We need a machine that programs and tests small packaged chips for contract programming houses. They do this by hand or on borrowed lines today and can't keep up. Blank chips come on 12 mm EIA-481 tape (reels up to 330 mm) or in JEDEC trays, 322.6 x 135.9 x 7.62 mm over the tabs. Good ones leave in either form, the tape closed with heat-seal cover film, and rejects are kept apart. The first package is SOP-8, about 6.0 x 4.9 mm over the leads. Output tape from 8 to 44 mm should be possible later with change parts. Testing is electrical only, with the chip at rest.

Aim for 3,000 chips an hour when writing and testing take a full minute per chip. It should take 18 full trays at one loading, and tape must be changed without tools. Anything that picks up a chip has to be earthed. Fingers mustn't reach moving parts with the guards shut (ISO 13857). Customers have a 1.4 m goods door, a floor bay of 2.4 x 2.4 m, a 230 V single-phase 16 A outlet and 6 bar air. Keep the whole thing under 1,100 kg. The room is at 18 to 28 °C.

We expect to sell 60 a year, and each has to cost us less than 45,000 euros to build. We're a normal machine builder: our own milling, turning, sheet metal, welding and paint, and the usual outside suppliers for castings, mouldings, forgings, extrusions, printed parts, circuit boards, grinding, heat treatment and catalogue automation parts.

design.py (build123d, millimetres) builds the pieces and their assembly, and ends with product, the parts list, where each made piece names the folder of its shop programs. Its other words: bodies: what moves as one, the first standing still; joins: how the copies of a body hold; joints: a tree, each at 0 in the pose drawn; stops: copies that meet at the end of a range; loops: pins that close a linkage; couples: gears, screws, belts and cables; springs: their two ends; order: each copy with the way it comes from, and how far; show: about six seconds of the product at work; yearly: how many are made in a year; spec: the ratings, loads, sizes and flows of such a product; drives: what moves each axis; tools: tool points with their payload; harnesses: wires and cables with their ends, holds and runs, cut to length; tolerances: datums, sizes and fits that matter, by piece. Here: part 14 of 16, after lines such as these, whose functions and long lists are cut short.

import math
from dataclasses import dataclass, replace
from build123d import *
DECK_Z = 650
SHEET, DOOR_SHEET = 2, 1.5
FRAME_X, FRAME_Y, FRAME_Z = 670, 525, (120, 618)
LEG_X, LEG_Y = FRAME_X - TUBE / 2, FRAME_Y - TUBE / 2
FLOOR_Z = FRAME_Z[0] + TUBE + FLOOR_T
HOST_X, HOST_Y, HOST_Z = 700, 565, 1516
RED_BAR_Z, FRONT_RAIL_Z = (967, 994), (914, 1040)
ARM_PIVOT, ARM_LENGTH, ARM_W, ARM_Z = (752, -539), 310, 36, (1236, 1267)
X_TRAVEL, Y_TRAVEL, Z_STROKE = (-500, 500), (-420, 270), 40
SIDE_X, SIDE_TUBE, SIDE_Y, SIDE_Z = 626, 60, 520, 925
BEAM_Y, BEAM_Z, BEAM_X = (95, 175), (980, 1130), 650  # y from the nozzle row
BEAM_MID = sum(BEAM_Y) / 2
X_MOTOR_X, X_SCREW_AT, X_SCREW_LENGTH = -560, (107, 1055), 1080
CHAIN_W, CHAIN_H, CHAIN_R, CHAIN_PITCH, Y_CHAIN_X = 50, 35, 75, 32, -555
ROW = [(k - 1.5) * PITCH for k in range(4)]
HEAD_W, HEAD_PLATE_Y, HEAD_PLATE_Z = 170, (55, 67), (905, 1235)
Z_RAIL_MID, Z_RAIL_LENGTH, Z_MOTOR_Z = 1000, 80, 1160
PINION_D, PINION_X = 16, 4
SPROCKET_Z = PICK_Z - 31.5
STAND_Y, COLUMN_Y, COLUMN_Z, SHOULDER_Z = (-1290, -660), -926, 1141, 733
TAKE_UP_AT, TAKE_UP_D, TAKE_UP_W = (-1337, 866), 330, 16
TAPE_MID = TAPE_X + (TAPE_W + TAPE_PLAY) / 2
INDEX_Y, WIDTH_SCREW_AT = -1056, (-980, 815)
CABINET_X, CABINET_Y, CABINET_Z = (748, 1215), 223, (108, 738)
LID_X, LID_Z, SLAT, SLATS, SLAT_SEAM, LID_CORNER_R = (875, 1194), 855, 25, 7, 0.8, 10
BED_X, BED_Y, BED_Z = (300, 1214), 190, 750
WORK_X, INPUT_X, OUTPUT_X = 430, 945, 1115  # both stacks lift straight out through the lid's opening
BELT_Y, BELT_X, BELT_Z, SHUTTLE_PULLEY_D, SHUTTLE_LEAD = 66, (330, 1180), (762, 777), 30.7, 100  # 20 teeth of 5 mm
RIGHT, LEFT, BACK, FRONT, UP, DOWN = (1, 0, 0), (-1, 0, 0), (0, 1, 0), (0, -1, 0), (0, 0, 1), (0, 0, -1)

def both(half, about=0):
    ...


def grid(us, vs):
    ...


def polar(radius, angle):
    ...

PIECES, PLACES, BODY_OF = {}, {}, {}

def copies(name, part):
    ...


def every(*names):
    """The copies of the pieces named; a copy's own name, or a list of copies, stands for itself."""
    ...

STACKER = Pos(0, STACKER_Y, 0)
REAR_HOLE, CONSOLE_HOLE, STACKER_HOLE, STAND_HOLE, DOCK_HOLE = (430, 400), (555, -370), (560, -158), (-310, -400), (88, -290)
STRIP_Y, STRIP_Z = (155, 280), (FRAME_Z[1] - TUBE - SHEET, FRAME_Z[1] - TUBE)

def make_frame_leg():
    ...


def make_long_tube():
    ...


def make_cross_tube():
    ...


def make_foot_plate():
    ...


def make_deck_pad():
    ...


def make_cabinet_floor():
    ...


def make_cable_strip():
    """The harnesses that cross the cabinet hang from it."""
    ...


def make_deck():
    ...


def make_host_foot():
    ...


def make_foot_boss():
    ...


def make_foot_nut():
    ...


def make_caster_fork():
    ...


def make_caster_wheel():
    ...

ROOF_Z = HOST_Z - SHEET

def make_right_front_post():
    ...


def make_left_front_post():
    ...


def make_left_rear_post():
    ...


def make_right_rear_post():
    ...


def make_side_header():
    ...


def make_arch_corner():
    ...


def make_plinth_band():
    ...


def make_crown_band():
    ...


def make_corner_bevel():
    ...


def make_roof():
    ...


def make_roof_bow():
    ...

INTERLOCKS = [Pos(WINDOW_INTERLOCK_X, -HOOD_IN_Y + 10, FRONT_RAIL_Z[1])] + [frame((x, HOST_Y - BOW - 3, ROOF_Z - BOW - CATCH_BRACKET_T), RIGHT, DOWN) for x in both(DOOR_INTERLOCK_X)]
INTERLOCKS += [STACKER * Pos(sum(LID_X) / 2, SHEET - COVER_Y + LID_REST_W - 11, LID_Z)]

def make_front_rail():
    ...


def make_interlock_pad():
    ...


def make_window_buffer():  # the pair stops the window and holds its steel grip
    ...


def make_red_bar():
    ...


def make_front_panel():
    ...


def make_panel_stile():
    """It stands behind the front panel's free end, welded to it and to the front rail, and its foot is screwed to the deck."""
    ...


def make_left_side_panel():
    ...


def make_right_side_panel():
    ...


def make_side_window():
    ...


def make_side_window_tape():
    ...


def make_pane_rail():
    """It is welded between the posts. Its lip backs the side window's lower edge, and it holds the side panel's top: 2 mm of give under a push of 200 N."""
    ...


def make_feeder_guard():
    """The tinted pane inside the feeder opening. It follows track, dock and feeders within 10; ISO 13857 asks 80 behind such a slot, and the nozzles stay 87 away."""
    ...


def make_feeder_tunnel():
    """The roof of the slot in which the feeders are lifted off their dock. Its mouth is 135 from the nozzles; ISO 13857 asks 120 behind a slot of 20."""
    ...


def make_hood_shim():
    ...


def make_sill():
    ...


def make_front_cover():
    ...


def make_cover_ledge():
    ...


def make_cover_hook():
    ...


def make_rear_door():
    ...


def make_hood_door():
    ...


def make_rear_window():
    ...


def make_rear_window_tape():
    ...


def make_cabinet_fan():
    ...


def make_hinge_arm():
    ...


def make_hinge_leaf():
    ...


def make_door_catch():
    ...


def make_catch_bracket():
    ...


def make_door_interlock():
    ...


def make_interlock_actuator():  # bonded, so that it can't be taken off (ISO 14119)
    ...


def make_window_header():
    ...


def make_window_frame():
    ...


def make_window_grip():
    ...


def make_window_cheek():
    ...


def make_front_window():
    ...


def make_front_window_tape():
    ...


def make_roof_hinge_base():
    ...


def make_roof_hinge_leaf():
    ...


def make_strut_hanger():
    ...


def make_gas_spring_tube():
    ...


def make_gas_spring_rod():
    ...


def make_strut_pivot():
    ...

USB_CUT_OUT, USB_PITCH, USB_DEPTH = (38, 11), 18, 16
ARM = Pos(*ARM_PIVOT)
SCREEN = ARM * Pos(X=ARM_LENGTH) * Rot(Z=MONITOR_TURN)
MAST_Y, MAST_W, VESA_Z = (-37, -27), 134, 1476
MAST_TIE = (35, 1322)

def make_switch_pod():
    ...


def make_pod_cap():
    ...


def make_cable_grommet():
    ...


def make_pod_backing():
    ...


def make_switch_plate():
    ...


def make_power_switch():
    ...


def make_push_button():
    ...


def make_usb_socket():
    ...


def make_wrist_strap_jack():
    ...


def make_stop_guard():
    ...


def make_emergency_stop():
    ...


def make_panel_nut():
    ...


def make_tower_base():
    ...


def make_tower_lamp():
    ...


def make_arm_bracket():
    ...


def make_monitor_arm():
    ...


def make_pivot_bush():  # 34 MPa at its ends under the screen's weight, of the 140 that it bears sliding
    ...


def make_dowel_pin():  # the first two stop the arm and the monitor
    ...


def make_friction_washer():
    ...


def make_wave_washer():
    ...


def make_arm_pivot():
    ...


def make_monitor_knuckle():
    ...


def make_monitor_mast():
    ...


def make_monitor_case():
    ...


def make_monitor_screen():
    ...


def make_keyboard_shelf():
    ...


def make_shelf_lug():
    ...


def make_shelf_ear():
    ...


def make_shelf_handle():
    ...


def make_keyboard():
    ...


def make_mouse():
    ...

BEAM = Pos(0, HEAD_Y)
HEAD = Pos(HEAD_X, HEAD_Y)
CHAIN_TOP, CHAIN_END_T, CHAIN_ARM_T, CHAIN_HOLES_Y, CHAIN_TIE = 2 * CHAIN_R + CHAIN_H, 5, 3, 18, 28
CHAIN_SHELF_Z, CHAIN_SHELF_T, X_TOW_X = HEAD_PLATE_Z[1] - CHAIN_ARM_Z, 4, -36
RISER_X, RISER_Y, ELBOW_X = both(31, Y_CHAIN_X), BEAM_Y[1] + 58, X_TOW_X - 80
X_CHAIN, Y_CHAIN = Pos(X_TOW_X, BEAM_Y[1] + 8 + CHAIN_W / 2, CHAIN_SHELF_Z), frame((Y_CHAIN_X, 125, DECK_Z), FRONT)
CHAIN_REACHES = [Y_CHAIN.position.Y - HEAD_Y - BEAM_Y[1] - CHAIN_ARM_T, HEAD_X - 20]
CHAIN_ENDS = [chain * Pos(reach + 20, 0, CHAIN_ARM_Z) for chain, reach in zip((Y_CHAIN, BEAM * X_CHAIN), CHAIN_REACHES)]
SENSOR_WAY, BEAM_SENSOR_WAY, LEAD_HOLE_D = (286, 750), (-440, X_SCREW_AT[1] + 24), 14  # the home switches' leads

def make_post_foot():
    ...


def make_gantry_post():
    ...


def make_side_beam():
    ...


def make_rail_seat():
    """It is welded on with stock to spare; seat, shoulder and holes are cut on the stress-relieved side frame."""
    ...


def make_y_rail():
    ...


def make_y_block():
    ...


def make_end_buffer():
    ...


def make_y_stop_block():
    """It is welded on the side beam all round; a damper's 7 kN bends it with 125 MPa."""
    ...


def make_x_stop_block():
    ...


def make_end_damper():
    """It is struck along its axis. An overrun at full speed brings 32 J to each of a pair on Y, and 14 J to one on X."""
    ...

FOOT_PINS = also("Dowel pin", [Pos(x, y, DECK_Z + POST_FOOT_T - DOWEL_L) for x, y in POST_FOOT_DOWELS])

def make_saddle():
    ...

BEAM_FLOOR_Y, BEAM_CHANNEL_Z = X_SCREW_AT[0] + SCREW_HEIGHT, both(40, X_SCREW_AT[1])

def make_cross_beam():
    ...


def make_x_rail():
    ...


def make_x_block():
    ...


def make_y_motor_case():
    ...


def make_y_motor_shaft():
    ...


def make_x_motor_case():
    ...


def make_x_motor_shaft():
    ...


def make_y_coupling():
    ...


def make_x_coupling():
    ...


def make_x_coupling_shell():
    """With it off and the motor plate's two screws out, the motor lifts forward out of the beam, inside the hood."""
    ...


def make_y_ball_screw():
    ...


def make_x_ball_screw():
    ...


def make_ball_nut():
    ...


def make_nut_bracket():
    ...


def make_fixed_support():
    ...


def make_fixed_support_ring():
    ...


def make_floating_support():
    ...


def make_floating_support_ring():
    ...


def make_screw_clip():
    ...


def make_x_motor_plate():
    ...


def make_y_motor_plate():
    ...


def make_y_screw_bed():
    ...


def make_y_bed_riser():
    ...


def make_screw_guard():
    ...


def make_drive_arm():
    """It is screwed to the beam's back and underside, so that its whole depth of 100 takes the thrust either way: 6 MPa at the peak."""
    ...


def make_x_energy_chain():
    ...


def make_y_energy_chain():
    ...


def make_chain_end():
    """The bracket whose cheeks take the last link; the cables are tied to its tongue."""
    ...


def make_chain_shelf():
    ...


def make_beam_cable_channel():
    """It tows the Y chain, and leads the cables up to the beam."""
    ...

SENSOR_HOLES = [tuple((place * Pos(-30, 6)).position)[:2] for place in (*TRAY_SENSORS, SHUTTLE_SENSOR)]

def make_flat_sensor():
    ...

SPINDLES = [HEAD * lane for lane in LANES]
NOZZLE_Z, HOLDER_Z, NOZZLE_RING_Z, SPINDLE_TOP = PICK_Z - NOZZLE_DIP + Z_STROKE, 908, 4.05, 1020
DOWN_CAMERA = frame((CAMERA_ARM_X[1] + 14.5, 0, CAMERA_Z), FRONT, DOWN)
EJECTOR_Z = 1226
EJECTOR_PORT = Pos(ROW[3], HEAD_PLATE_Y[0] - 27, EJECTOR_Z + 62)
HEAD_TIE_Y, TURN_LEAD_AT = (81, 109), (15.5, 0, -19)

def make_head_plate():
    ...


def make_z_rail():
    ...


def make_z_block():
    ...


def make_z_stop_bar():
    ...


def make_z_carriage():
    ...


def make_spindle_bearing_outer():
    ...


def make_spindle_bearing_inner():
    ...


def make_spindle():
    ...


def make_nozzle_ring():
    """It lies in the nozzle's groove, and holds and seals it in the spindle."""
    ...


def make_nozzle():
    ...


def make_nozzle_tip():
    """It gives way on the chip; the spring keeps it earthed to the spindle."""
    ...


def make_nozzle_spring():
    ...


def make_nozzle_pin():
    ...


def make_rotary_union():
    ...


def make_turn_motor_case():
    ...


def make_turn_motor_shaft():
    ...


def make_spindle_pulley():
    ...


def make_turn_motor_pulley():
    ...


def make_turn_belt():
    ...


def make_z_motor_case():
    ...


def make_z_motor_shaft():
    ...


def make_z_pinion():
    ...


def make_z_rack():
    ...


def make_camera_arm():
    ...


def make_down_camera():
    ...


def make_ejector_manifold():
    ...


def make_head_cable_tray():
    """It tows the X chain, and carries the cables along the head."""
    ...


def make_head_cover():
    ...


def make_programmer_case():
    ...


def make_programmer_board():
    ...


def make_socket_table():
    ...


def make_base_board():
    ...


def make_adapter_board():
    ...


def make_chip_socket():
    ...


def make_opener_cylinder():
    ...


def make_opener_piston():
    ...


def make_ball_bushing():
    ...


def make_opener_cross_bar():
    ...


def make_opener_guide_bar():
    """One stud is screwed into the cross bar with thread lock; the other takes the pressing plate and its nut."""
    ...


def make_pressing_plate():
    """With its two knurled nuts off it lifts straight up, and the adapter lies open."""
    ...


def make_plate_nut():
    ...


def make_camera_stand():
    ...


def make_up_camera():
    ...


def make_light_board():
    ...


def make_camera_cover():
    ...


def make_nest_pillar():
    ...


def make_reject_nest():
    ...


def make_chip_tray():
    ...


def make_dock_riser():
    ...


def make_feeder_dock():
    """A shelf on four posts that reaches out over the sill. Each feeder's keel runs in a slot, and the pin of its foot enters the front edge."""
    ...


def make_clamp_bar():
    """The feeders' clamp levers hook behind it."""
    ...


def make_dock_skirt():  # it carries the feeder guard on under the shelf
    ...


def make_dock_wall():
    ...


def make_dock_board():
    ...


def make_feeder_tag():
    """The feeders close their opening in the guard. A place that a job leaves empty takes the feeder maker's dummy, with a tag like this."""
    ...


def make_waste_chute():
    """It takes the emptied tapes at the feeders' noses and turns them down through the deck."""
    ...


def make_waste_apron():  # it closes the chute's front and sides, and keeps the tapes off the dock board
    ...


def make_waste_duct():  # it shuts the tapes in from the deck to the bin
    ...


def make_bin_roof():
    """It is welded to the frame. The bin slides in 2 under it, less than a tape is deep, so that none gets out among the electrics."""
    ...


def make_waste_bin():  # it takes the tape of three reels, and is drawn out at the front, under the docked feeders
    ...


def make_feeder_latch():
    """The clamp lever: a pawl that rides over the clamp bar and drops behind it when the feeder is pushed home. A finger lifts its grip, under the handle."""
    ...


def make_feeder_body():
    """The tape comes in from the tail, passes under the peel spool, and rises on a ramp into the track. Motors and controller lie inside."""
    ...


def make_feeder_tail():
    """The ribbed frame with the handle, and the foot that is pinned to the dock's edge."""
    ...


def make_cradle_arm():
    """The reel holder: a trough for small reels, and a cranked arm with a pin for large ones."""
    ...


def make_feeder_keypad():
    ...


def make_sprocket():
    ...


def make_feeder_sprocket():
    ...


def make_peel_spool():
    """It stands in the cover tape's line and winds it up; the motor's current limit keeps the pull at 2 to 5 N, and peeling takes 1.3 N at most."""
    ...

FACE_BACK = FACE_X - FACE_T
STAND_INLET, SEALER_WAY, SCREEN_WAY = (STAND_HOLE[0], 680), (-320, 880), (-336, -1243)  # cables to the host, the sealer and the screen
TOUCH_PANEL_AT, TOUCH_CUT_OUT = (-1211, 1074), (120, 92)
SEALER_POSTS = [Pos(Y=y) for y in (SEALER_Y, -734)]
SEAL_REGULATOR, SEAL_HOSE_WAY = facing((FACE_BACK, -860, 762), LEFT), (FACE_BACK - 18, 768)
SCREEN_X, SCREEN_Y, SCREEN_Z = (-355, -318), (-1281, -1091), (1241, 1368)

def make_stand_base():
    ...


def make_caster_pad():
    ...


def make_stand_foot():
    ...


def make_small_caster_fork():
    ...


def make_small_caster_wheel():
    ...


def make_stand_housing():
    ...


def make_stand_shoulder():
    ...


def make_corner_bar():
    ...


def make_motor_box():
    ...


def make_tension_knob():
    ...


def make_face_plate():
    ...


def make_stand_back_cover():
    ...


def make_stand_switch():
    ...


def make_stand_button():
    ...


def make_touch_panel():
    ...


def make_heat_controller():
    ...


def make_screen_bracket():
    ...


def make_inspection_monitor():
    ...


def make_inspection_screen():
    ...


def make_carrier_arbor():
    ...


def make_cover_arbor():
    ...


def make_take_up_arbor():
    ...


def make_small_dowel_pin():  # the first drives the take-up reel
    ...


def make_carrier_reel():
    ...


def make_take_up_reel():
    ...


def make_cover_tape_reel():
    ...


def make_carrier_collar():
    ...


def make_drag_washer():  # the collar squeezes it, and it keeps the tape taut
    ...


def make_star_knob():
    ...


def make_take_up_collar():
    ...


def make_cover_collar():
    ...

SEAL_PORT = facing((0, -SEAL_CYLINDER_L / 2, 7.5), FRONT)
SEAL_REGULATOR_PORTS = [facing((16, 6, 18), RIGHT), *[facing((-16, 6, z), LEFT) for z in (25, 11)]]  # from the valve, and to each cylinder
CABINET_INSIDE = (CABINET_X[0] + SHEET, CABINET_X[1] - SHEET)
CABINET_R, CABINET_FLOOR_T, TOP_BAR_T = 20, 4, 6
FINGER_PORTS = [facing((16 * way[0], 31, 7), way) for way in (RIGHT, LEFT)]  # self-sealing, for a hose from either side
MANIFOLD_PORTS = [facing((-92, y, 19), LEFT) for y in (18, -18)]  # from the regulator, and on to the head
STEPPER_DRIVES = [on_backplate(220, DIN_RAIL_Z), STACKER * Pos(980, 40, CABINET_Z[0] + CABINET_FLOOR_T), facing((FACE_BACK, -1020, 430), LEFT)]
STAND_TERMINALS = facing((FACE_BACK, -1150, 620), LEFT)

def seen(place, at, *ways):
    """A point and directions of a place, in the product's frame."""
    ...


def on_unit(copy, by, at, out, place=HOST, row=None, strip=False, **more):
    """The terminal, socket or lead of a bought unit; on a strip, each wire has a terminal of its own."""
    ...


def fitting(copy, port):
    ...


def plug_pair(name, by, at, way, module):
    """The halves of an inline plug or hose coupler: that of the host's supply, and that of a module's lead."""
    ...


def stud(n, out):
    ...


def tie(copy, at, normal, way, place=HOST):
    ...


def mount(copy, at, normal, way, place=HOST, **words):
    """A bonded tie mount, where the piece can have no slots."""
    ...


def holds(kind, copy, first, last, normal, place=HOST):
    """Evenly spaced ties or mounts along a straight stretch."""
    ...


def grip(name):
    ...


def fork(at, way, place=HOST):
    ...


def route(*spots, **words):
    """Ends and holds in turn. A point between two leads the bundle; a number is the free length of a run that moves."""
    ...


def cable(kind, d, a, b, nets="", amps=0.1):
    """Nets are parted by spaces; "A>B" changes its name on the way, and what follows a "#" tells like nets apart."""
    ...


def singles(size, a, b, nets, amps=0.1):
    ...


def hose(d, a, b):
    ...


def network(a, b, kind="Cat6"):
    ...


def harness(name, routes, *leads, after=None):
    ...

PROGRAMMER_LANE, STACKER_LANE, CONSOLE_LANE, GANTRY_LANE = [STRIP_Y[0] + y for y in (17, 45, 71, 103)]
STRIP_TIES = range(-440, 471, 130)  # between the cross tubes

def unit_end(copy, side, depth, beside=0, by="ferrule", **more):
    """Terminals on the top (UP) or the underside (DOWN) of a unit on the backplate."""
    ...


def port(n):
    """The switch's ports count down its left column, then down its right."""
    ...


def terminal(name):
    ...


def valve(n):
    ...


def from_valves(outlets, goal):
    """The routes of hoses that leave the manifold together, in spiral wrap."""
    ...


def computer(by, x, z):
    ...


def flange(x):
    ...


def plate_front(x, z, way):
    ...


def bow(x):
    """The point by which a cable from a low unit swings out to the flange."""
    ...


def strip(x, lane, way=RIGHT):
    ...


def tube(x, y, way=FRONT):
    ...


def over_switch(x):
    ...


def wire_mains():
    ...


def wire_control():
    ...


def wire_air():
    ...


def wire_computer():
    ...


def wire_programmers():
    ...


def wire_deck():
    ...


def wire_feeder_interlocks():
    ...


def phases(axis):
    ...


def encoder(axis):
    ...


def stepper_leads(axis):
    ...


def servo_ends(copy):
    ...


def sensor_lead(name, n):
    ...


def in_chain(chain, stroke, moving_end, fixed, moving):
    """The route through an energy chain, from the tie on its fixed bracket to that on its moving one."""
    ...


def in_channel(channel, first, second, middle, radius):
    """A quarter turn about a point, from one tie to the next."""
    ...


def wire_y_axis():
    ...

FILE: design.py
def wire_gantry():
    x_power, x_signals = servo_ends("Servo drive-2")
    bus, switch, air = terminal("head"), port(12), fitting("Valve manifold-1", MANIFOLD_PORTS[1])
    trunk = [strip(x, GANTRY_LANE, LEFT) for x in STRIP_TIES[-2::-1]]
    over_bus, tray = flange(55), "Head cable tray-1"
    y_in, x_in = [tie(f"{axis} energy chain-1", (-CHAIN_TIE, 0, 5), UP, RIGHT, place) for axis, place in zip("YX", (Y_CHAIN, BEAM * X_CHAIN))]
    y_out, x_out = [tie(copy, (-CHAIN_TIE, 0, -CHAIN_END_T), DOWN, LEFT, place) for copy, place in zip(every("Chain end"), CHAIN_ENDS)]
    riser, elbow = tie("Beam cable channel-1", (RISER_X[0] + CHAIN_ARM_T, RISER_Y, 975), RIGHT, UP, BEAM), tie(tray, (ELBOW_X, 156, HEAD_PLATE_Z[1]), DOWN, FRONT, HEAD)
    shelf = [tie("Chain shelf-1", (x, X_CHAIN.position.Y, CHAIN_SHELF_Z), UP, RIGHT, BEAM) for x in (-480, -340, -200)]
    top = [tie(tray, (x - 10, HEAD_TIE_Y[0], HEAD_PLATE_Z[1] + CHAIN_ARM_T), UP, RIGHT, HEAD) for x in ROW]
    under = [elbow, *[tie(tray, (x - 5, HEAD_TIE_Y[1], HEAD_PLATE_Z[1]), DOWN, RIGHT, HEAD) for x in ROW[:3]]]
    x_motor, sensor = on_unit("X motor case-1", "lead", (X_MOTOR_X - 40, X_SCREW_AT[0] - 20, X_SCREW_AT[1] + 30), UP, BEAM), sensor_lead("Home sensor", 2)
    _, ejector_y, ejector_top = EJECTOR_PORT.position
    ejectors, vacuum = on_unit("Ejector manifold-1", "Micro-Fit 2x2", (ROW[1], ejector_y, ejector_top), UP, HEAD), fitting("Ejector manifold-1", EJECTOR_PORT)
    camera_jack = on_unit("Down camera-1", "RJ45", (0, 0, -42), DOWN, HEAD * DOWN_CAMERA)
    on_beam, on_head = lambda *at: seen(BEAM, at)[0], lambda *at: seen(HEAD, at)[0]
    routes = [
        route(x_power, *trunk, (-510, 297, 530), (-550, 312, 580), (Y_CHAIN_X, 245, 642), y_in), route(x_signals, trunk[0]),
        route(bus, over_bus, (25, 240, 500), trunk[3]), route(switch, over_switch(20).at, over_bus),
        route(air, (-295, 85, 240), tie("Cabinet floor-1", (-300, 165, FLOOR_Z), UP, BACK), *[plate_front(-300, z, UP) for z in (290, 405)], (-330, 250, 485), trunk[-1]),
        in_chain("Y energy chain-1", Y_TRAVEL[1] - Y_TRAVEL[0], CHAIN_REACHES[0], y_in, y_out),
        in_channel("Beam cable channel-1", y_out, riser, y_out.at + (0, 0, 35), 47), route(riser, on_beam(-548, 224, 1036), *shelf, x_in),
        route(riser, mount("Cross beam-1", (-615, BEAM_Y[1], 1110), BACK, UP, BEAM), on_beam(-607, BEAM_MID, 1165), x_motor),
        route(shelf[0], on_beam(BEAM_SENSOR_WAY[0], BEAM_Y[1], BEAM_SENSOR_WAY[1]), on_beam(BEAM_SENSOR_WAY[0], BEAM_FLOOR_Y + 8, BEAM_SENSOR_WAY[1]), sensor),
        in_chain("X energy chain-1", X_TRAVEL[1] - X_TRAVEL[0], CHAIN_REACHES[1], x_in, x_out),
        in_channel(tray, x_out, elbow, x_out.at - (0, 52, 9), 52), route(*under), route(elbow, on_head(ELBOW_X, 112, 1236), *top),
        route(top[0], on_head(-25, 70, 1315), on_head(ROW[1], 50, 1350), ejectors), route(top[2], on_head(55, 65, 1322), vacuum),
        route(top[3], on_head(105, 50, 1235), camera_jack),
    ]
    leads = [cable("4x0.5 screened robot cable", 6.4, x_power, x_motor, phases("X"), 2.8), cable("4x0.14 screened robot cable", 5, x_signals, x_motor, encoder("X")),
             cable("3x0.14 robot cable", 3, x_signals, sensor, "X_24V GND X_HOME", 0.02), cable("4x0.25 screened robot cable", 5, bus, ejectors, " ".join(bus.nets), 0.25),
             network(switch, camera_jack, "Cat6 chain cable"), hose(6, air, vacuum)]
    for k, (x, at) in enumerate(zip(ROW, SPINDLES)):
        n, side = k + 1, math.copysign(1, x)
        z_drive, turn_drive = unit_end("Z servo drive-1", UP, 50 + 20 * k, by="pluggable 3.81 10", keyed="coding pins"), unit_end("Turn drive-1", UP, 36, 17 * k - 14, "Micro-Fit 2x4", keyed="numbered sleeve")
        z_motor = on_unit(f"Z motor case-{n}", "lead", (PINION_X, HEAD_TIE_Y[1], Z_MOTOR_Z + 19), UP, at, pitch=0.6)
        turn_motor = on_unit(f"Turn motor case-{n}", "lead", TURN_LEAD_AT, UP, PLACES["Turn motor case"][k], BACK, pitch=0.5)
        routes += [route(z_drive, trunk[1]), route(turn_drive, trunk[2]), route(under[k], *([] if k else [on_head(ELBOW_X + 26, HEAD_TIE_Y[1] + 8, HEAD_PLATE_Z[1] - 15)]), z_motor),
                   route([elbow, *top][k], seen(at, (side * 13, 56, 1280))[0], tie("Ejector manifold-1", (side * 8, ejector_y, EJECTOR_Z + 20), (side, 0, 0), DOWN, at), 325, seen(at, (side * 13, -40, 1110))[0], turn_motor)]
        leads += [cable("10x0.25 screened robot cable", 6.4, z_drive, z_motor, f"{phases(f'Z{n}')} Z{n}_BRAKE GND {encoder(f'Z{n}')}", 0.6),
                  cable("8x0.14 robot cable", 4.5, turn_drive, turn_motor, stepper_leads(f"T{n}"), 0.6)]
        ejector, union = on_unit("Ejector manifold-1", "fitting", (0, HEAD_PLATE_Y[0] - 38, EJECTOR_Z - 18), DOWN, at), on_unit(f"Rotary union-{n}", "fitting", (0, 0, SPINDLE_TOP + 22), UP, at)
        harness(f"Vacuum {n}", [route(ejector, 211, seen(at, (0, -40, 1125))[0], union)], hose(4, ejector, union))
    harness("Gantry", routes, *leads)


def wire_console():
    board, safety, mains = terminal("console"), unit_end("Safety relay-1", UP, 70, pitch=4), unit_end("Mains terminals-1", UP, 25, -15)
    video, usb = computer("HDMI", 105, 140), computer("USB-A", 140, 140)
    lane = [strip(x, CONSOLE_LANE) for x in STRIP_TIES]
    side = [tube(650, 100), tube(650, -40), tube(640, -180), tube(615, -280)]
    foot, head = [mount("Gantry post-3", (SIDE_X + SIDE_TUBE / 2, -482, z), RIGHT, UP, after="@beam") for z in (750, 830)]  # bonded on before the hood comes
    post = [head, *[mount("Right front post-1", (HOST_X - SHEET, -455, z), LEFT, UP) for z in (960, 1060, 1160, 1260, 1400)]]
    ports = fork((540, 30, 440), RIGHT)
    behind = lambda copy, depth, by="spade 2.8": on_unit(copy, by, (0, 0, -depth), DOWN, PLACES[copy[:-2]][int(copy[-1]) - 1])
    buttons, stop_button, key = [behind(copy, 25, "solder") for copy in every("Push button")], behind("Emergency stop-1", 42, "ferrule"), behind("Power switch-1", 28, "ferrule")
    socket, jack = behind("USB socket-1", USB_DEPTH, "lead"), behind("Wrist strap jack-1", 14, "solder")
    tower, window = behind("Tower base-1", 12, "ferrule"), on_unit("Door interlock-1", "lead", (18, 0, 6), RIGHT, INTERLOCKS[0], pitch=1)
    arm = [tie("Monitor arm-1", (x, ARM_W / 2, sum(ARM_Z) / 2), BACK, RIGHT, ARM) for x in (100, 205)]
    pod, mast = grip("Cable grommet"), tie("Monitor mast-1", (MAST_TIE[0], MAST_Y[1], MAST_TIE[1]), BACK, UP, SCREEN)
    screen = [on_unit("Monitor case-1", by, (x, MAST_Y[0], VESA_Z - 50), BACK, SCREEN) for by, x in (("HDMI", 95), ("C13", 135))]
    routes = [
        route(mains, bow(-508), flange(-500), *lane, strip(585, CONSOLE_LANE - 10, (*polar(1, -20), 0)), *side,
              (*CONSOLE_HOLE, DECK_Z - 15), (600, -385, 682), (664, -440, 688), foot, *post, tower),
        route(safety, flange(-165), lane[3]), route(board, flange(150), lane[5]), *[route(plug, ports) for plug in (video, usb)], route(ports, side[2]),
        route(post[1], mount("Front rail-1", (560, -FRAME_Y + 10, FRONT_RAIL_Z[1]), UP, LEFT), window),
        route(post[2], socket), route(post[2], jack), *[route(post[3], button) for button in buttons], route(post[4], stop_button), route(post[4], key),
        route(post[1], (650, -485, 1060), (618, -535, 1118), pod), route(pod, 210, (772, -505, 1175), *arm, 250, (1060, -498, 1262), mast, cover="grey braid"),
        *[route(mast, plug) for plug in screen],
    ]
    chain = [board, *buttons, tower]
    harness(
        "Console", routes,
        *[singles("0.25 mm2", board, button, f"LAMP{n} BUTTON{n}", 0.02) for n, button in enumerate(buttons, 1)], singles("0.25 mm2", board, tower, "TIER1 TIER2 TIER3", 0.06),
        *[singles("0.25 mm2", a, b, "VIN", 0.3) for a, b in zip(chain, chain[1:])],
        singles("0.25 mm2", safety, stop_button, "TEST1 TEST2 STOP1_A STOP1_B", 0.01), singles("0.25 mm2", safety, key, "+24V POWER_ON GND", 0.02),
        cable("4x0.14 cable", 4, safety, window, "+24V GND WINDOW_A WINDOW_B", 0.03), singles("0.75 mm2", mains, jack, "PE"),
        cable("3x0.75 cable", 6, mains, screen[1], "L N PE", 0.2), cable("HDMI cable", 5, video, screen[0]), cable("USB cable", 3.5, usb, socket), after="Monitor case-1",
    )


def wire_hood():
    safety, earth, hood = unit_end("Safety relay-1", UP, 50, pitch=4), unit_end("Mains terminals-1", UP, 25, 3), stud(7, DOWN)
    post = [mount("Left rear post-1", (SHEET - HOST_X, y, z), RIGHT, UP) for y, z in ((460, 600), (445, 820), (460, 970), *grid([480], (1120, 1270, 1420)))]
    roof = holds(mount, "Roof-1", (-635, 480, ROOF_Z), (0, 480, ROOF_Z), DOWN)
    switches = [on_unit(f"Door interlock-{n}", "lead", (0, 11, 6), BACK, INTERLOCKS[n - 1], pitch=1) for n in (2, 3)]
    corner = tube(-625, 420, LEFT)
    routes = [route(safety, tube(-250, 380, LEFT), *[mount("Long tube-4", (x, LEG_Y - 25, STRIP_Z[1]), DOWN, LEFT) for x in (-360, -500)], corner, (-682, 435, 545), *post, *roof, switches[1]), route(roof[-2], switches[0]),
              route(earth, corner), route(post[0], hood)]
    harness("Hood", routes, singles("2.5 mm2", earth, hood, "PE"), *[cable("4x0.14 cable", 4, safety, lead, f"+24V GND DOOR{n}_A DOOR{n}_B", 0.03) for n, lead in enumerate(switches, 1)])

def wire_stacker():
    drive_at, back, wall = STEPPER_DRIVES[1], CABINET_Y - SHEET, CABINET_INSIDE[0]
    power, bus, safety, air = unit_end("Fuse terminals-1", UP, 28, 18, pitch=4), terminal("stacker"), unit_end("Safety relay-1", UP, 30, pitch=4), [valve(10), valve(11)]
    *lane, parting, tail = [strip(x, STACKER_LANE) for x in STRIP_TIES[3:]]
    socket, plug = plug_pair("Stacker plug", "M23 17", parting.at - (0, 0, 17), RIGHT, "Stacker")
    couplers = [plug_pair(f"Finger coupler {n}", "fitting", parting.at - (0, y, 40), RIGHT, "Stacker") for n, y in enumerate(both(6), 1)]
    over, deck = flange(-115), mount("Deck-1", (640, STACKER_HOLE[1], DECK_Z), UP, RIGHT)
    inside = fork((wall + 10, 100, 690), RIGHT, STACKER)
    down = [*holds(mount, "Cabinet wall-1", (wall, 100, 540), (wall, 100, 190), RIGHT, STACKER), mount("Cabinet base-1", (835, 85, drive_at.position.Z), UP, RIGHT, STACKER)]
    supply, line = on_unit("Stacker drive-1", "pluggable 5.08 3", (-50, 35, 28), LEFT, drive_at), on_unit("Stacker drive-1", "pluggable 3.81 3", (-50, 5, 28), LEFT, drive_at)
    stop_button, lid = on_unit("Emergency stop-2", "ferrule", (0, 0, -42), DOWN, PLACES["Emergency stop"][1]), on_unit("Door interlock-4", "lead", (-18, 0, 6), LEFT, INTERLOCKS[3], pitch=1)
    beds = [mount("Tray bed-1", (785, side * 170, BED_Z), UP, RIGHT, STACKER) for side in (-1, 1)]
    fingers = [fitting(copy, port) for copy, port in zip(every("Finger cylinder"), FINGER_PORTS)]
    kinds = [("3x1 cable", 6.5, "SAFE GND PE", 3), ("3x0.25 screened cable", 4.5, " ".join(bus.nets), 0.1), ("4x0.25 cable", 4.5, "TEST1 TEST2 STOP2_A STOP2_B", 0.01), ("4x0.14 cable", 4, "+24V GND LID_A LID_B", 0.03)]
    routes = [route(power, over, *lane, socket), route(safety, over), route(bus, flange(78), lane[2]), *from_valves(air, lane[0]), *[route(lane[2], half) for half, _ in couplers]]
    harness("Stacker supply", routes, *[cable(kind, d, end, socket, nets, amps) for (kind, d, nets, amps), end in zip(kinds, (power, bus, safety, safety))],
            *[hose(4, outlet, half) for outlet, (half, _) in zip(air, couplers)])
    routes = [
        route(plug, tail, strip(560, STACKER_LANE - 18, (*polar(1, -35), 0)), tube(610, 90), tube(605, -40), (540, -120, 560), (*STACKER_HOLE, DECK_Z - 10), deck, inside, *down, supply), route(down[-1], line), *[route(half, tail) for _, half in couplers],
        route(inside, *[mount("Cabinet shell-1", (x, back, 700), FRONT, RIGHT, STACKER) for x in (940, 1080)], stop_button),
        route(deck, (715, -135, 742), beds[1], fingers[1]), route(deck, (690, -250, 690), (715, -380, 742), beds[0], fingers[0]),
        route(beds[0], mount("Lid rest-1", (900, INTERLOCKS[3].position.Y, LID_Z), UP, RIGHT), lid),
    ]
    harness("Stacker lead", routes, *[cable(kind, d, plug, end, nets, amps) for (kind, d, nets, amps), end in zip(kinds, (supply, line, stop_button, lid))],
            *[hose(4, half, finger) for (_, half), finger in zip(couplers, fingers)])

    up = holds(mount, "Cabinet shell-1", (1020, back, 300), (1020, back, 630), FRONT, STACKER)
    bed = mount("Tray bed-1", (1020, 95, CABINET_Z[1]), DOWN, FRONT, STACKER)
    motors = [on_unit("Lift actuator-1", "lead", (INPUT_X + 21, 0, 700), RIGHT, STACKER, pitch=0.6), on_unit("Lift actuator-2", "lead", (OUTPUT_X - 21, 0, 700), LEFT, STACKER, pitch=0.6),
              on_unit("Shuttle motor case-1", "lead", (BELT_X[1] - 28.5, BELT_Y, 680), LEFT, STACKER, pitch=0.6)]
    sensors = [sensor_lead("Reflex sensor", 1), sensor_lead("Reflex sensor", 2), sensor_lead("Home sensor", 3)]
    under = lambda x, y, way: mount("Tray bed-1", (x, y, CABINET_Z[1]), DOWN, way, STACKER)
    middle = under(1020, 5, FRONT)
    to_sensors = [[middle, under(960, -60, LEFT)], [middle], [bed, under(915, 60, LEFT), under(790, 85, LEFT), seen(STACKER, (wall, 85, 700))[0], under(680, 42, LEFT), under(545, 42, LEFT)]]
    routes, leads = [route(*up, bed, middle)], []
    for k, name in enumerate(("INPUT", "OUTPUT", "SHUTTLE")):
        plug = on_unit("Stacker drive-1", "Micro-Fit 2x6", (30 * k - 30, 45, 45), UP, drive_at, keyed="numbered sleeve")
        routes += [route(plug, up[0]), route(up[-1] if k == 2 else bed, motors[k]), route(*to_sensors[k], *[seen(STACKER, (*SENSOR_HOLES[k], BED_Z - z))[0] for z in (18, 7)], sensors[k])]
        leads += [cable("8x0.34 cable", 6, plug, motors[k], stepper_leads(name), 1.5), cable("3x0.14 cable", 3, plug, sensors[k], f"SAFE GND {name}_SENSOR", 0.02)]
    harness("Stacker drives", routes, *leads)

    case, base, door = on_unit("Stacker drive-1", "ferrule", (50, -45, 10), RIGHT, drive_at), stud(9, LEFT), stud(5, DOWN)
    corner = mount("Cabinet base-1", (1060, -90, CABINET_Z[0] + CABINET_FLOOR_T), UP, FRONT, STACKER)
    harness("Stacker earth", [route(case, corner, base), route(corner, tie("Cabinet upright-3", (1157, -428, 170), LEFT, UP), 190, (1120, -440, 230), door)],
            singles("2.5 mm2", case, base, "PE"), singles("2.5 mm2", base, door, "PE"))


def wire_stand():
    drive_at, face = STEPPER_DRIVES[2], lambda y, z, way: mount("Face plate-1", (FACE_BACK, y, z), LEFT, way)
    power, bus, air = unit_end("Fuse terminals-1", UP, 28, -18, pitch=4), terminal("stand"), valve(1)
    feed, loads = [on_unit("Stand terminals-1", "ferrule", (0, 15 * way[1], 14), way, STAND_TERMINALS, strip=True) for way in (FRONT, BACK)]
    sealer, *regulated = [fitting("Seal regulator-1", port) for port in SEAL_REGULATOR_PORTS]
    host = tube(-250, 80)
    socket, plug = plug_pair("Stand plug", "M23 8", (-250, -60, STRIP_Z[1] - 17), FRONT, "Stand")
    coupler = plug_pair("Sealer coupler", "fitting", (-273, -60, STRIP_Z[1] - 10), FRONT, "Stand")
    kinds = [("5x1.5 cable", 8.5, "+24V SAFE +12V GND PE", 7), ("3x0.25 screened cable", 4.5, " ".join(bus.nets), 0.1)]
    routes = [route(power, bow(-125), flange(-138), host, socket), route(bus, flange(30), host), route(air, (-240, 110, 450), host, coupler[0])]
    harness("Stand supply", routes, *[cable(kind, d, end, socket, nets, amps) for (kind, d, nets, amps), end in zip(kinds, (power, bus))], hose(4, air, coupler[0]), after="@stand")
    trunk = [tube(-262, -210), (-305, -300, 535), (STAND_HOLE[0], STAND_HOLE[1] + 35, 585), (*STAND_HOLE, DECK_Z - 10),
             mount("Deck-1", (STAND_HOLE[0], -485, DECK_Z), UP, FRONT), (STAND_INLET[0], STAND_Y[1], STAND_INLET[1]), face(-780, 680, FRONT),
             face(-860, 615, (0, *polar(1, -125))), face(-945, 555, FRONT), face(-1070, 545, FRONT)]
    outlet = (SEALER_WAY[0], COLUMN_Y, SEALER_WAY[1])
    routes = [route(plug, *trunk, feed), route(coupler[1], trunk[0]), route(trunk[-4], face(-905, 695, FRONT), face(-975, 728, UP), (SEAL_HOSE_WAY[0], COLUMN_Y, SEAL_HOSE_WAY[1]), sealer)]
    harness("Stand lead", routes, *[cable(kind, d, plug, feed, nets, amps) for kind, d, nets, amps in kinds], hose(4, coupler[1], sealer), after="@stand")
    for k, bends in enumerate(([(-305, -795, 825), (-298, -835, 885), (-270, -856, 903)], [(-289, -780, 835), (-290, -825, 910), (-250, -853, 916)])):
        cylinder = fitting(f"Seal cylinder-{k + 1}", SEAL_PORT)
        harness(f"Sealer hose {k + 1}", [route(regulated[k], *bends, cylinder)], hose(4, regulated[k], cylinder), after="Stand terminals-1")

    up, from_drive = [face(-1190, z, UP) for z in (700, 815, 930)], face(-1095, 625, (0, *polar(1, 125)))
    behind = lambda copy, depth, by="ferrule", at=(0, 0): on_unit(copy, by, (*at, -depth), DOWN, PLACES[copy[:-2]][int(copy[-1]) - 1])
    switch, buttons, controllers = behind("Stand switch-1", 25, "spade 4.8"), [behind(copy, 25, "solder") for copy in every("Stand button")], [behind(copy, 70, at=(0, -12)) for copy in every("Heat controller")]
    panel = on_unit("Touch panel-1", "pluggable 3.81 12", (0, -TOUCH_CUT_OUT[1] / 2, -24), FRONT, PLACES["Touch panel"][0])
    stepper, take_up, index = [on_unit("Stand drive-1", by, (x, 60, 28), BACK, drive_at) for by, x in (("pluggable 5.08 4", 32), ("Micro-Fit 2x1", 5), ("Micro-Fit 2x4", -20))]
    knob, winder = on_unit("Tension knob-1", "lead", (0, 4.4, -4), BACK, PLACES["Tension knob"][0], pitch=1.4), on_unit("Take-up motor case-1", "lead", (-345, TAKE_UP_AT[0] + 21, TAKE_UP_AT[1]), BACK)
    monitor, video = [on_unit("Inspection monitor-1", "lead", (SCREEN_WAY[0], SCREEN_WAY[1] + y, SCREEN_Z[0] - 35), DOWN, pitch=1.5) for y in both(10.5)]
    routes = [route(loads, *up, panel), route(stepper, from_drive, up[0]), route(take_up, from_drive),
              *[route(up[1], spot) for spot in (knob, winder, *buttons, *controllers)],
              route(up[2], (-335, -1205, 1020), switch), route(up[2], (-345, -1225, 1020), (SCREEN_WAY[0], SCREEN_WAY[1] - 8, COLUMN_Z), monitor)]
    harness(
        "Taping stand", routes,
        singles("1.5 mm2", loads, switch, "+24V STAND_24V", 7), singles("1.5 mm2", loads, controllers[0], "STAND_24V GND", 6.7), singles("1.5 mm2", *controllers, "STAND_24V GND", 3.4),
        singles("0.25 mm2", loads, panel, "STAND_24V GND", 0.25), singles("0.75 mm2", loads, stepper, "SAFE GND", 2),
        cable("2x0.25 screened cable", 3.5, loads, panel, "STAND_A STAND_B"), cable("2x0.25 screened cable", 3.5, panel, stepper, "DRIVE_A DRIVE_B", 0.01),
        *[singles("0.25 mm2", panel, button, f"KEY{n}", 0.01) for n, button in enumerate(buttons, 1)], *[singles("0.25 mm2", a, b, "STAND_24V", 0.03) for a, b in zip([loads, *buttons], buttons)],
        singles("0.25 mm2", panel, knob, "POT+ TENSION POT-", 0.01), singles("0.25 mm2", take_up, winder, "WIND+ WIND-", 0.4), singles("0.25 mm2", loads, monitor, "+12V GND", 0.8), after="Stand terminals-1",
    )
    motor = on_unit("Index motor case-1", "lead", (-330, INDEX_Y, SPROCKET_Z - 21), DOWN, pitch=0.6)
    harness("Index motor", [route(index, face(-1040, 640, UP), motor)], cable("8x0.34 cable", 6, index, motor, stepper_leads("INDEX"), 1.5), after="Stand terminals-1")
    for k, at in enumerate(PLACES["Cartridge heater"]):
        control, heater = behind(f"Heat controller-{k + 1}", 70, at=(0, 12)), on_unit(f"Cartridge heater-{k + 1}", "lead", (0, 0, 0), DOWN, at, pitch=1.2)
        way = route(control, tie("Stand shoulder-1", (-336 - 18 * k, COLUMN_Y - SHEET, 925), FRONT, DOWN), (outlet[0], outlet[1], outlet[2] - 8 - 10 * k), (-300 - 5 * k, -858 + 16 * k, 865), (-263, -857 + 6 * k, 862), heater)
        harness(f"Heater {k + 1}", [way], singles("0.25 mm2 PTFE", control, heater, f"HEAT{k + 1} GND", 3.3), singles("AWG30 PTFE", control, heater, f"TC{k + 1}+ TC{k + 1}-", 0), after="Stand terminals-1")
    lens = on_unit("Tape camera-1", "lead", (TAPE_MID, 0, 912), UP, SEALER_POSTS[1], pitch=1)
    way = route(lens, (-262, -755, 945), (-305, -840, 895), outlet, face(-985, 950, UP), face(-1015, 1040, (0, *polar(1, 130))), face(-1090, 1070, FRONT), (SCREEN_WAY[0], SCREEN_WAY[1] + 12, COLUMN_Z - 5), video)
    harness("Tape camera", [way], cable("4x0.14 screened cable", 4, lens, video, "+12V GND VIDEO VIDEO_RETURN", 0.25), after="Stand terminals-1")


for lay in (wire_mains, wire_control, wire_air, wire_computer, wire_programmers, wire_deck, wire_feeder_interlocks, wire_y_axis, wire_gantry, wire_console, wire_hood, wire_stacker, wire_stand):
    lay()

if __name__ == "__main__":
    assembly = Compound(children=[
        *copies("Frame leg", make_frame_leg()),  # Frame leg
        *copies("Long tube", make_long_tube()),  # Long tube
        *copies("Cross tube", make_cross_tube()),  # Cross tube
        *copies("Foot plate", make_foot_plate()),  # Foot plate
        *copies("Deck pad", make_deck_pad()),  # Deck pad
        *copies("Cabinet floor", make_cabinet_floor()),  # Cabinet floor
        *copies("Cable strip", make_cable_strip()),  # Cable strip
        *copies("Deck", make_deck()),  # Deck
        *copies("Host foot", make_host_foot()),  # Host foot
        *copies("Foot boss", make_foot_boss()),  # Foot boss
        *copies("Foot nut", make_foot_nut()),  # Foot nut
        *copies("Caster fork", make_caster_fork()),  # Caster fork
        *copies("Caster wheel", make_caster_wheel()),  # Caster wheel
        *copies("Right front post", make_right_front_post()),  # Right front post
        *copies("Left front post", make_left_front_post()),  # Left front post
        *copies("Left rear post", make_left_rear_post()),  # Left rear post
        *copies("Right rear post", make_right_rear_post()),  # Right rear post
        *copies("Side header", make_side_header()),  # Side header
        *copies("Arch corner", make_arch_corner()),  # Arch corner
        *copies("Plinth band", make_plinth_band()),  # Plinth band
        *copies("Crown band", make_crown_band()),  # Crown band
        *copies("Corner bevel", make_corner_bevel()),  # Corner bevel
        *copies("Roof", make_roof()),  # Roof
        *copies("Roof bow", make_roof_bow()),  # Roof bow
        *copies("Front rail", make_front_rail()),  # Front rail
        *copies("Interlock pad", make_interlock_pad()),  # Interlock pad
        *copies("Window buffer", make_window_buffer()),  # Window buffer
        *copies("Red bar", make_red_bar()),  # Red bar
        *copies("Front panel", make_front_panel()),  # Front panel
        *copies("Panel stile", make_panel_stile()),  # Panel stile
        *copies("Left side panel", make_left_side_panel()),  # Left side panel
        *copies("Right side panel", make_right_side_panel()),  # Right side panel
        *copies("Side window", make_side_window()),  # Side window
        *copies("Side window tape", make_side_window_tape()),  # Side window tape
        *copies("Pane rail", make_pane_rail()),  # Pane rail
        *copies("Feeder guard", make_feeder_guard()),  # Feeder guard
        *copies("Feeder tunnel", make_feeder_tunnel()),  # Feeder tunnel
        *copies("Hood shim", make_hood_shim()),  # Hood shim
        *copies("Sill", make_sill()),  # Sill
        *copies("Front cover", make_front_cover()),  # Front cover
        *copies("Cover ledge", make_cover_ledge()),  # Cover ledge
        *copies("Cover hook", make_cover_hook()),  # Cover hook
        *copies("Rear door", make_rear_door()),  # Rear door
        *copies("Hood door", make_hood_door()),  # Hood door
        *copies("Rear window", make_rear_window()),  # Rear window
        *copies("Rear window tape", make_rear_window_tape()),  # Rear window tape
        *copies("Cabinet fan", make_cabinet_fan()),  # Cabinet fan
        *copies("Hinge arm", make_hinge_arm()),  # Hinge arm
        *copies("Hinge leaf", make_hinge_leaf()),  # Hinge leaf
        *copies("Door catch", make_door_catch()),  # Door catch
        *copies("Catch bracket", make_catch_bracket()),  # Catch bracket
        *copies("Door interlock", make_door_interlock()),  # Door interlock
        *copies("Interlock actuator", make_interlock_actuator()),  # Interlock actuator
        *copies("Window header", make_window_header()),  # Window header
        *copies("Window frame", make_window_frame()),  # Window frame
        *copies("Window grip", make_window_grip()),  # Window grip
        *copies("Window cheek", make_window_cheek()),  # Window cheek
        *copies("Front window", make_front_window()),  # Front window
        *copies("Front window tape", make_front_window_tape()),  # Front window tape
        *copies("Roof hinge base", make_roof_hinge_base()),  # Roof hinge base
        *copies("Roof hinge leaf", make_roof_hinge_leaf()),  # Roof hinge leaf
        *copies("Strut hanger", make_strut_hanger()),  # Strut hanger
        *copies("Gas spring tube", make_gas_spring_tube()),  # Gas spring tube
        *copies("Gas spring rod", make_gas_spring_rod()),  # Gas spring rod
        *copies("Strut pivot", make_strut_pivot()),  # Strut pivot
        *copies("Switch pod", make_switch_pod()),  # Switch pod
        *copies("Pod cap", make_pod_cap()),  # Pod cap
        *copies("Cable grommet", make_cable_grommet()),  # Cable grommet
        *copies("Pod backing", make_pod_backing()),  # Pod backing
        *copies("Switch plate", make_switch_plate()),  # Switch plate
        *copies("Power switch", make_power_switch()),  # Power switch
        *copies("Push button", make_push_button()),  # Push button
        *copies("USB socket", make_usb_socket()),  # USB socket
        *copies("Wrist strap jack", make_wrist_strap_jack()),  # Wrist strap jack
        *copies("Stop guard", make_stop_guard()),  # Stop guard
        *copies("Emergency stop", make_emergency_stop()),  # Emergency stop
        *copies("Panel nut", make_panel_nut()),  # Panel nut
        *copies("Tower base", make_tower_base()),  # Tower base
        *copies("Green lamp", make_tower_lamp()),  # Green lamp
        *copies("Yellow lamp", make_tower_lamp()),  # Yellow lamp
        *copies("Red lamp", make_tower_lamp()),  # Red lamp
        *copies("Arm bracket", make_arm_bracket()),  # Arm bracket
        *copies("Monitor arm", make_monitor_arm()),  # Monitor arm
        *copies("Pivot bush", make_pivot_bush()),  # Pivot bush
        *copies("Dowel pin", make_dowel_pin()),  # Dowel pin
        *copies("Friction washer", make_friction_washer()),  # Friction washer
        *copies("Wave washer", make_wave_washer()),  # Wave washer
        *copies("Arm pivot", make_arm_pivot()),  # Arm pivot
        *copies("Monitor knuckle", make_monitor_knuckle()),  # Monitor knuckle
        *copies("Monitor mast", make_monitor_mast()),  # Monitor mast
        *copies("Monitor case", make_monitor_case()),  # Monitor case
        *copies("Monitor screen", make_monitor_screen()),  # Monitor screen
        *copies("Keyboard shelf", make_keyboard_shelf()),  # Keyboard shelf
        *copies("Shelf lug", make_shelf_lug()),  # Shelf lug
        *copies("Shelf ear", make_shelf_ear()),  # Shelf ear
        *copies("Shelf handle", make_shelf_handle()),  # Shelf handle
        *copies("Keyboard", make_keyboard()),  # Keyboard
        *copies("Mouse", make_mouse()),  # Mouse
        *copies("Post foot", make_post_foot()),  # Post foot
        *copies("Gantry post", make_gantry_post()),  # Gantry post
        *copies("Side beam", make_side_beam()),  # Side beam
        *copies("Rail seat", make_rail_seat()),  # Rail seat
        *copies("Y rail", make_y_rail()),  # Y rail
        *copies("Y block", make_y_block()),  # Y block
        *copies("End buffer", make_end_buffer()),  # End buffer
        *copies("Y stop block", make_y_stop_block()),  # Y stop block
        *copies("X stop block", make_x_stop_block()),  # X stop block
        *copies("End damper", make_end_damper()),  # End damper
        *copies("Saddle", make_saddle()),  # Saddle
        *copies("Cross beam", make_cross_beam()),  # Cross beam
        *copies("X rail", make_x_rail()),  # X rail
        *copies("X block", make_x_block()),  # X block
        *copies("Y motor case", make_y_motor_case()),  # Y motor case
        *copies("Y motor shaft", make_y_motor_shaft()),  # Y motor shaft
        *copies("X motor case", make_x_motor_case()),  # X motor case
        *copies("X motor shaft", make_x_motor_shaft()),  # X motor shaft
        *copies("Y coupling", make_y_coupling()),  # Y coupling
        *copies("X coupling", make_x_coupling()),  # X coupling
        *copies("X coupling shell", make_x_coupling_shell()),  # X coupling shell
        *copies("Y ball screw", make_y_ball_screw()),  # Y ball screw
        *copies("X ball screw", make_x_ball_screw()),  # X ball screw
        *copies("Ball nut", make_ball_nut()),  # Ball nut
        *copies("Nut bracket", make_nut_bracket()),  # Nut bracket
        *copies("Fixed support", make_fixed_support()),  # Fixed support
        *copies("Fixed support ring", make_fixed_support_ring()),  # Fixed support ring
        *copies("Floating support", make_floating_support()),  # Floating support
        *copies("Floating support ring", make_floating_support_ring()),  # Floating support ring
        *copies("Screw clip", make_screw_clip()),  # Screw clip
        *copies("X motor plate", make_x_motor_plate()),  # X motor plate
        *copies("Y motor plate", make_y_motor_plate()),  # Y motor plate
        *copies("Y screw bed", make_y_screw_bed()),  # Y screw bed
        *copies("Y bed riser", make_y_bed_riser()),  # Y bed riser
        *copies("Screw guard", make_screw_guard()),  # Screw guard
        *copies("Drive arm", make_drive_arm()),  # Drive arm
        *copies("X energy chain", make_x_energy_chain()),  # X energy chain
        *copies("Y energy chain", make_y_energy_chain()),  # Y energy chain
        *copies("Chain end", make_chain_end()),  # Chain end
        *copies("Chain shelf", make_chain_shelf()),  # Chain shelf
        *copies("Beam cable channel", make_beam_cable_channel()),  # Beam cable channel
        *copies("Home sensor", make_flat_sensor()),  # Home sensor
        *copies("Reflex sensor", make_flat_sensor()),  # Reflex sensor
        *copies("Head plate", make_head_plate()),  # Head plate
        *copies("Z rail", make_z_rail()),  # Z rail
        *copies("Z block", make_z_block()),  # Z block
        *copies("Z stop bar", make_z_stop_bar()),  # Z stop bar
        *copies("Z carriage", make_z_carriage()),  # Z carriage
        *copies("Spindle bearing outer", make_spindle_bearing_outer()),  # Spindle bearing outer
        *copies("Spindle bearing inner", make_spindle_bearing_inner()),  # Spindle bearing inner
        *copies("Spindle", make_spindle()),  # Spindle
        *copies("Nozzle ring", make_nozzle_ring()),  # Nozzle ring
        *copies("Nozzle", make_nozzle()),  # Nozzle
        *copies("Nozzle tip", make_nozzle_tip()),  # Nozzle tip
        *copies("Nozzle spring", make_nozzle_spring()),  # Nozzle spring
        *copies("Nozzle pin", make_nozzle_pin()),  # Nozzle pin
        *copies("Rotary union", make_rotary_union()),  # Rotary union
        *copies("Turn motor case", make_turn_motor_case()),  # Turn motor case
        *copies("Turn motor shaft", make_turn_motor_shaft()),  # Turn motor shaft
        *copies("Spindle pulley", make_spindle_pulley()),  # Spindle pulley
        *copies("Turn motor pulley", make_turn_motor_pulley()),  # Turn motor pulley
        *copies("Turn belt", make_turn_belt()),  # Turn belt
        *copies("Z motor case", make_z_motor_case()),  # Z motor case
        *copies("Z motor shaft", make_z_motor_shaft()),  # Z motor shaft
        *copies("Z pinion", make_z_pinion()),  # Z pinion
        *copies("Z rack", make_z_rack()),  # Z rack
        *copies("Camera arm", make_camera_arm()),  # Camera arm
        *copies("Down camera", make_down_camera()),  # Down camera
        *copies("Ejector manifold", make_ejector_manifold()),  # Ejector manifold
        *copies("Head cable tray", make_head_cable_tray()),  # Head cable tray
        *copies("Head cover", make_head_cover()),  # Head cover
        *copies("Programmer case", make_programmer_case()),  # Programmer case
        *copies("Programmer board", make_programmer_board()),  # Programmer board
        *copies("Socket table", make_socket_table()),  # Socket table
        *copies("Base board", make_base_board()),  # Base board
        *copies("Adapter board", make_adapter_board()),  # Adapter board
        *copies("Chip socket", make_chip_socket()),  # Chip socket
        *copies("Opener cylinder", make_opener_cylinder()),  # Opener cylinder
        *copies("Opener piston", make_opener_piston()),  # Opener piston
        *copies("Ball bushing", make_ball_bushing()),  # Ball bushing
        *copies("Opener cross bar", make_opener_cross_bar()),  # Opener cross bar
        *copies("Opener guide bar", make_opener_guide_bar()),  # Opener guide bar
        *copies("Pressing plate", make_pressing_plate()),  # Pressing plate
        *copies("Plate nut", make_plate_nut()),  # Plate nut
        *copies("Camera stand", make_camera_stand()),  # Camera stand
        *copies("Up camera", make_up_camera()),  # Up camera
        *copies("Light board", make_light_board()),  # Light board
        *copies("Camera cover", make_camera_cover()),  # Camera cover
        *copies("Nest pillar", make_nest_pillar()),  # Nest pillar
        *copies("Reject nest", make_reject_nest()),  # Reject nest
        *copies("Chip tray", make_chip_tray()),  # Chip tray
        *copies("Dock riser", make_dock_riser()),  # Dock riser
        *copies("Feeder dock", make_feeder_dock()),  # Feeder dock
        *copies("Clamp bar", make_clamp_bar()),  # Clamp bar
        *copies("Dock skirt", make_dock_skirt()),  # Dock skirt
        *copies("Dock wall", make_dock_wall()),  # Dock wall
        *copies("Dock board", make_dock_board()),  # Dock board
        *copies("Feeder tag", make_feeder_tag()),  # Feeder tag
        *copies("Waste chute", make_waste_chute()),  # Waste chute
        *copies("Waste apron", make_waste_apron()),  # Waste apron
        *copies("Waste duct", make_waste_duct()),  # Waste duct
        *copies("Bin roof", make_bin_roof()),  # Bin roof
        *copies("Waste bin", make_waste_bin()),  # Waste bin
        *copies("Feeder latch", make_feeder_latch()),  # Feeder latch
        *copies("Feeder body", make_feeder_body()),  # Feeder body
        *copies("Feeder tail", make_feeder_tail()),  # Feeder tail
        *copies("Cradle arm", make_cradle_arm()),  # Cradle arm
        *copies("Feeder keypad", make_feeder_keypad()),  # Feeder keypad
        *copies("Sprocket", make_sprocket()),  # Sprocket
        *copies("Feeder sprocket", make_feeder_sprocket()),  # Feeder sprocket
        *copies("Peel spool", make_peel_spool()),  # Peel spool
        *copies("Stand base", make_stand_base()),  # Stand base
        *copies("Caster pad", make_caster_pad()),  # Caster pad
        *copies("Stand foot", make_stand_foot()),  # Stand foot
        *copies("Small caster fork", make_small_caster_fork()),  # Small caster fork
        *copies("Small caster wheel", make_small_caster_wheel()),  # Small caster wheel
        *copies("Stand housing", make_stand_housing()),  # Stand housing
        *copies("Stand shoulder", make_stand_shoulder()),  # Stand shoulder
        *copies("Corner bar", make_corner_bar()),  # Corner bar
        *copies("Motor box", make_motor_box()),  # Motor box
        *copies("Tension knob", make_tension_knob()),  # Tension knob
        *copies("Face plate", make_face_plate()),  # Face plate
        *copies("Stand back cover", make_stand_back_cover()),  # Stand back cover
        *copies("Stand switch", make_stand_switch()),  # Stand switch
        *copies("Stand button", make_stand_button()),  # Stand button
        *copies("Touch panel", make_touch_panel()),  # Touch panel
        *copies("Heat controller", make_heat_controller()),  # Heat controller
        *copies("Screen bracket", make_screen_bracket()),  # Screen bracket
        *copies("Inspection monitor", make_inspection_monitor()),  # Inspection monitor
        *copies("Inspection screen", make_inspection_screen()),  # Inspection screen
        *copies("Carrier arbor", make_carrier_arbor()),  # Carrier arbor
        *copies("Cover arbor", make_cover_arbor()),  # Cover arbor
        *copies("Take-up arbor", make_take_up_arbor()),  # Take-up arbor
        *copies("Small dowel pin", make_small_dowel_pin()),  # Small dowel pin
        *copies("Carrier reel", make_carrier_reel()),  # Carrier reel
        *copies("Take-up reel", make_take_up_reel()),  # Take-up reel
        *copies("Cover tape reel", make_cover_tape_reel()),  # Cover tape reel
        *copies("Carrier collar", make_carrier_collar()),  # Carrier collar
        *copies("Drag washer", make_drag_washer()),  # Drag washer
        *copies("Star knob", make_star_knob()),  # Star knob
        *copies("Take-up collar", make_take_up_collar()),  # Take-up collar
        *copies("Cover collar", make_cover_collar()),  # Cover collar
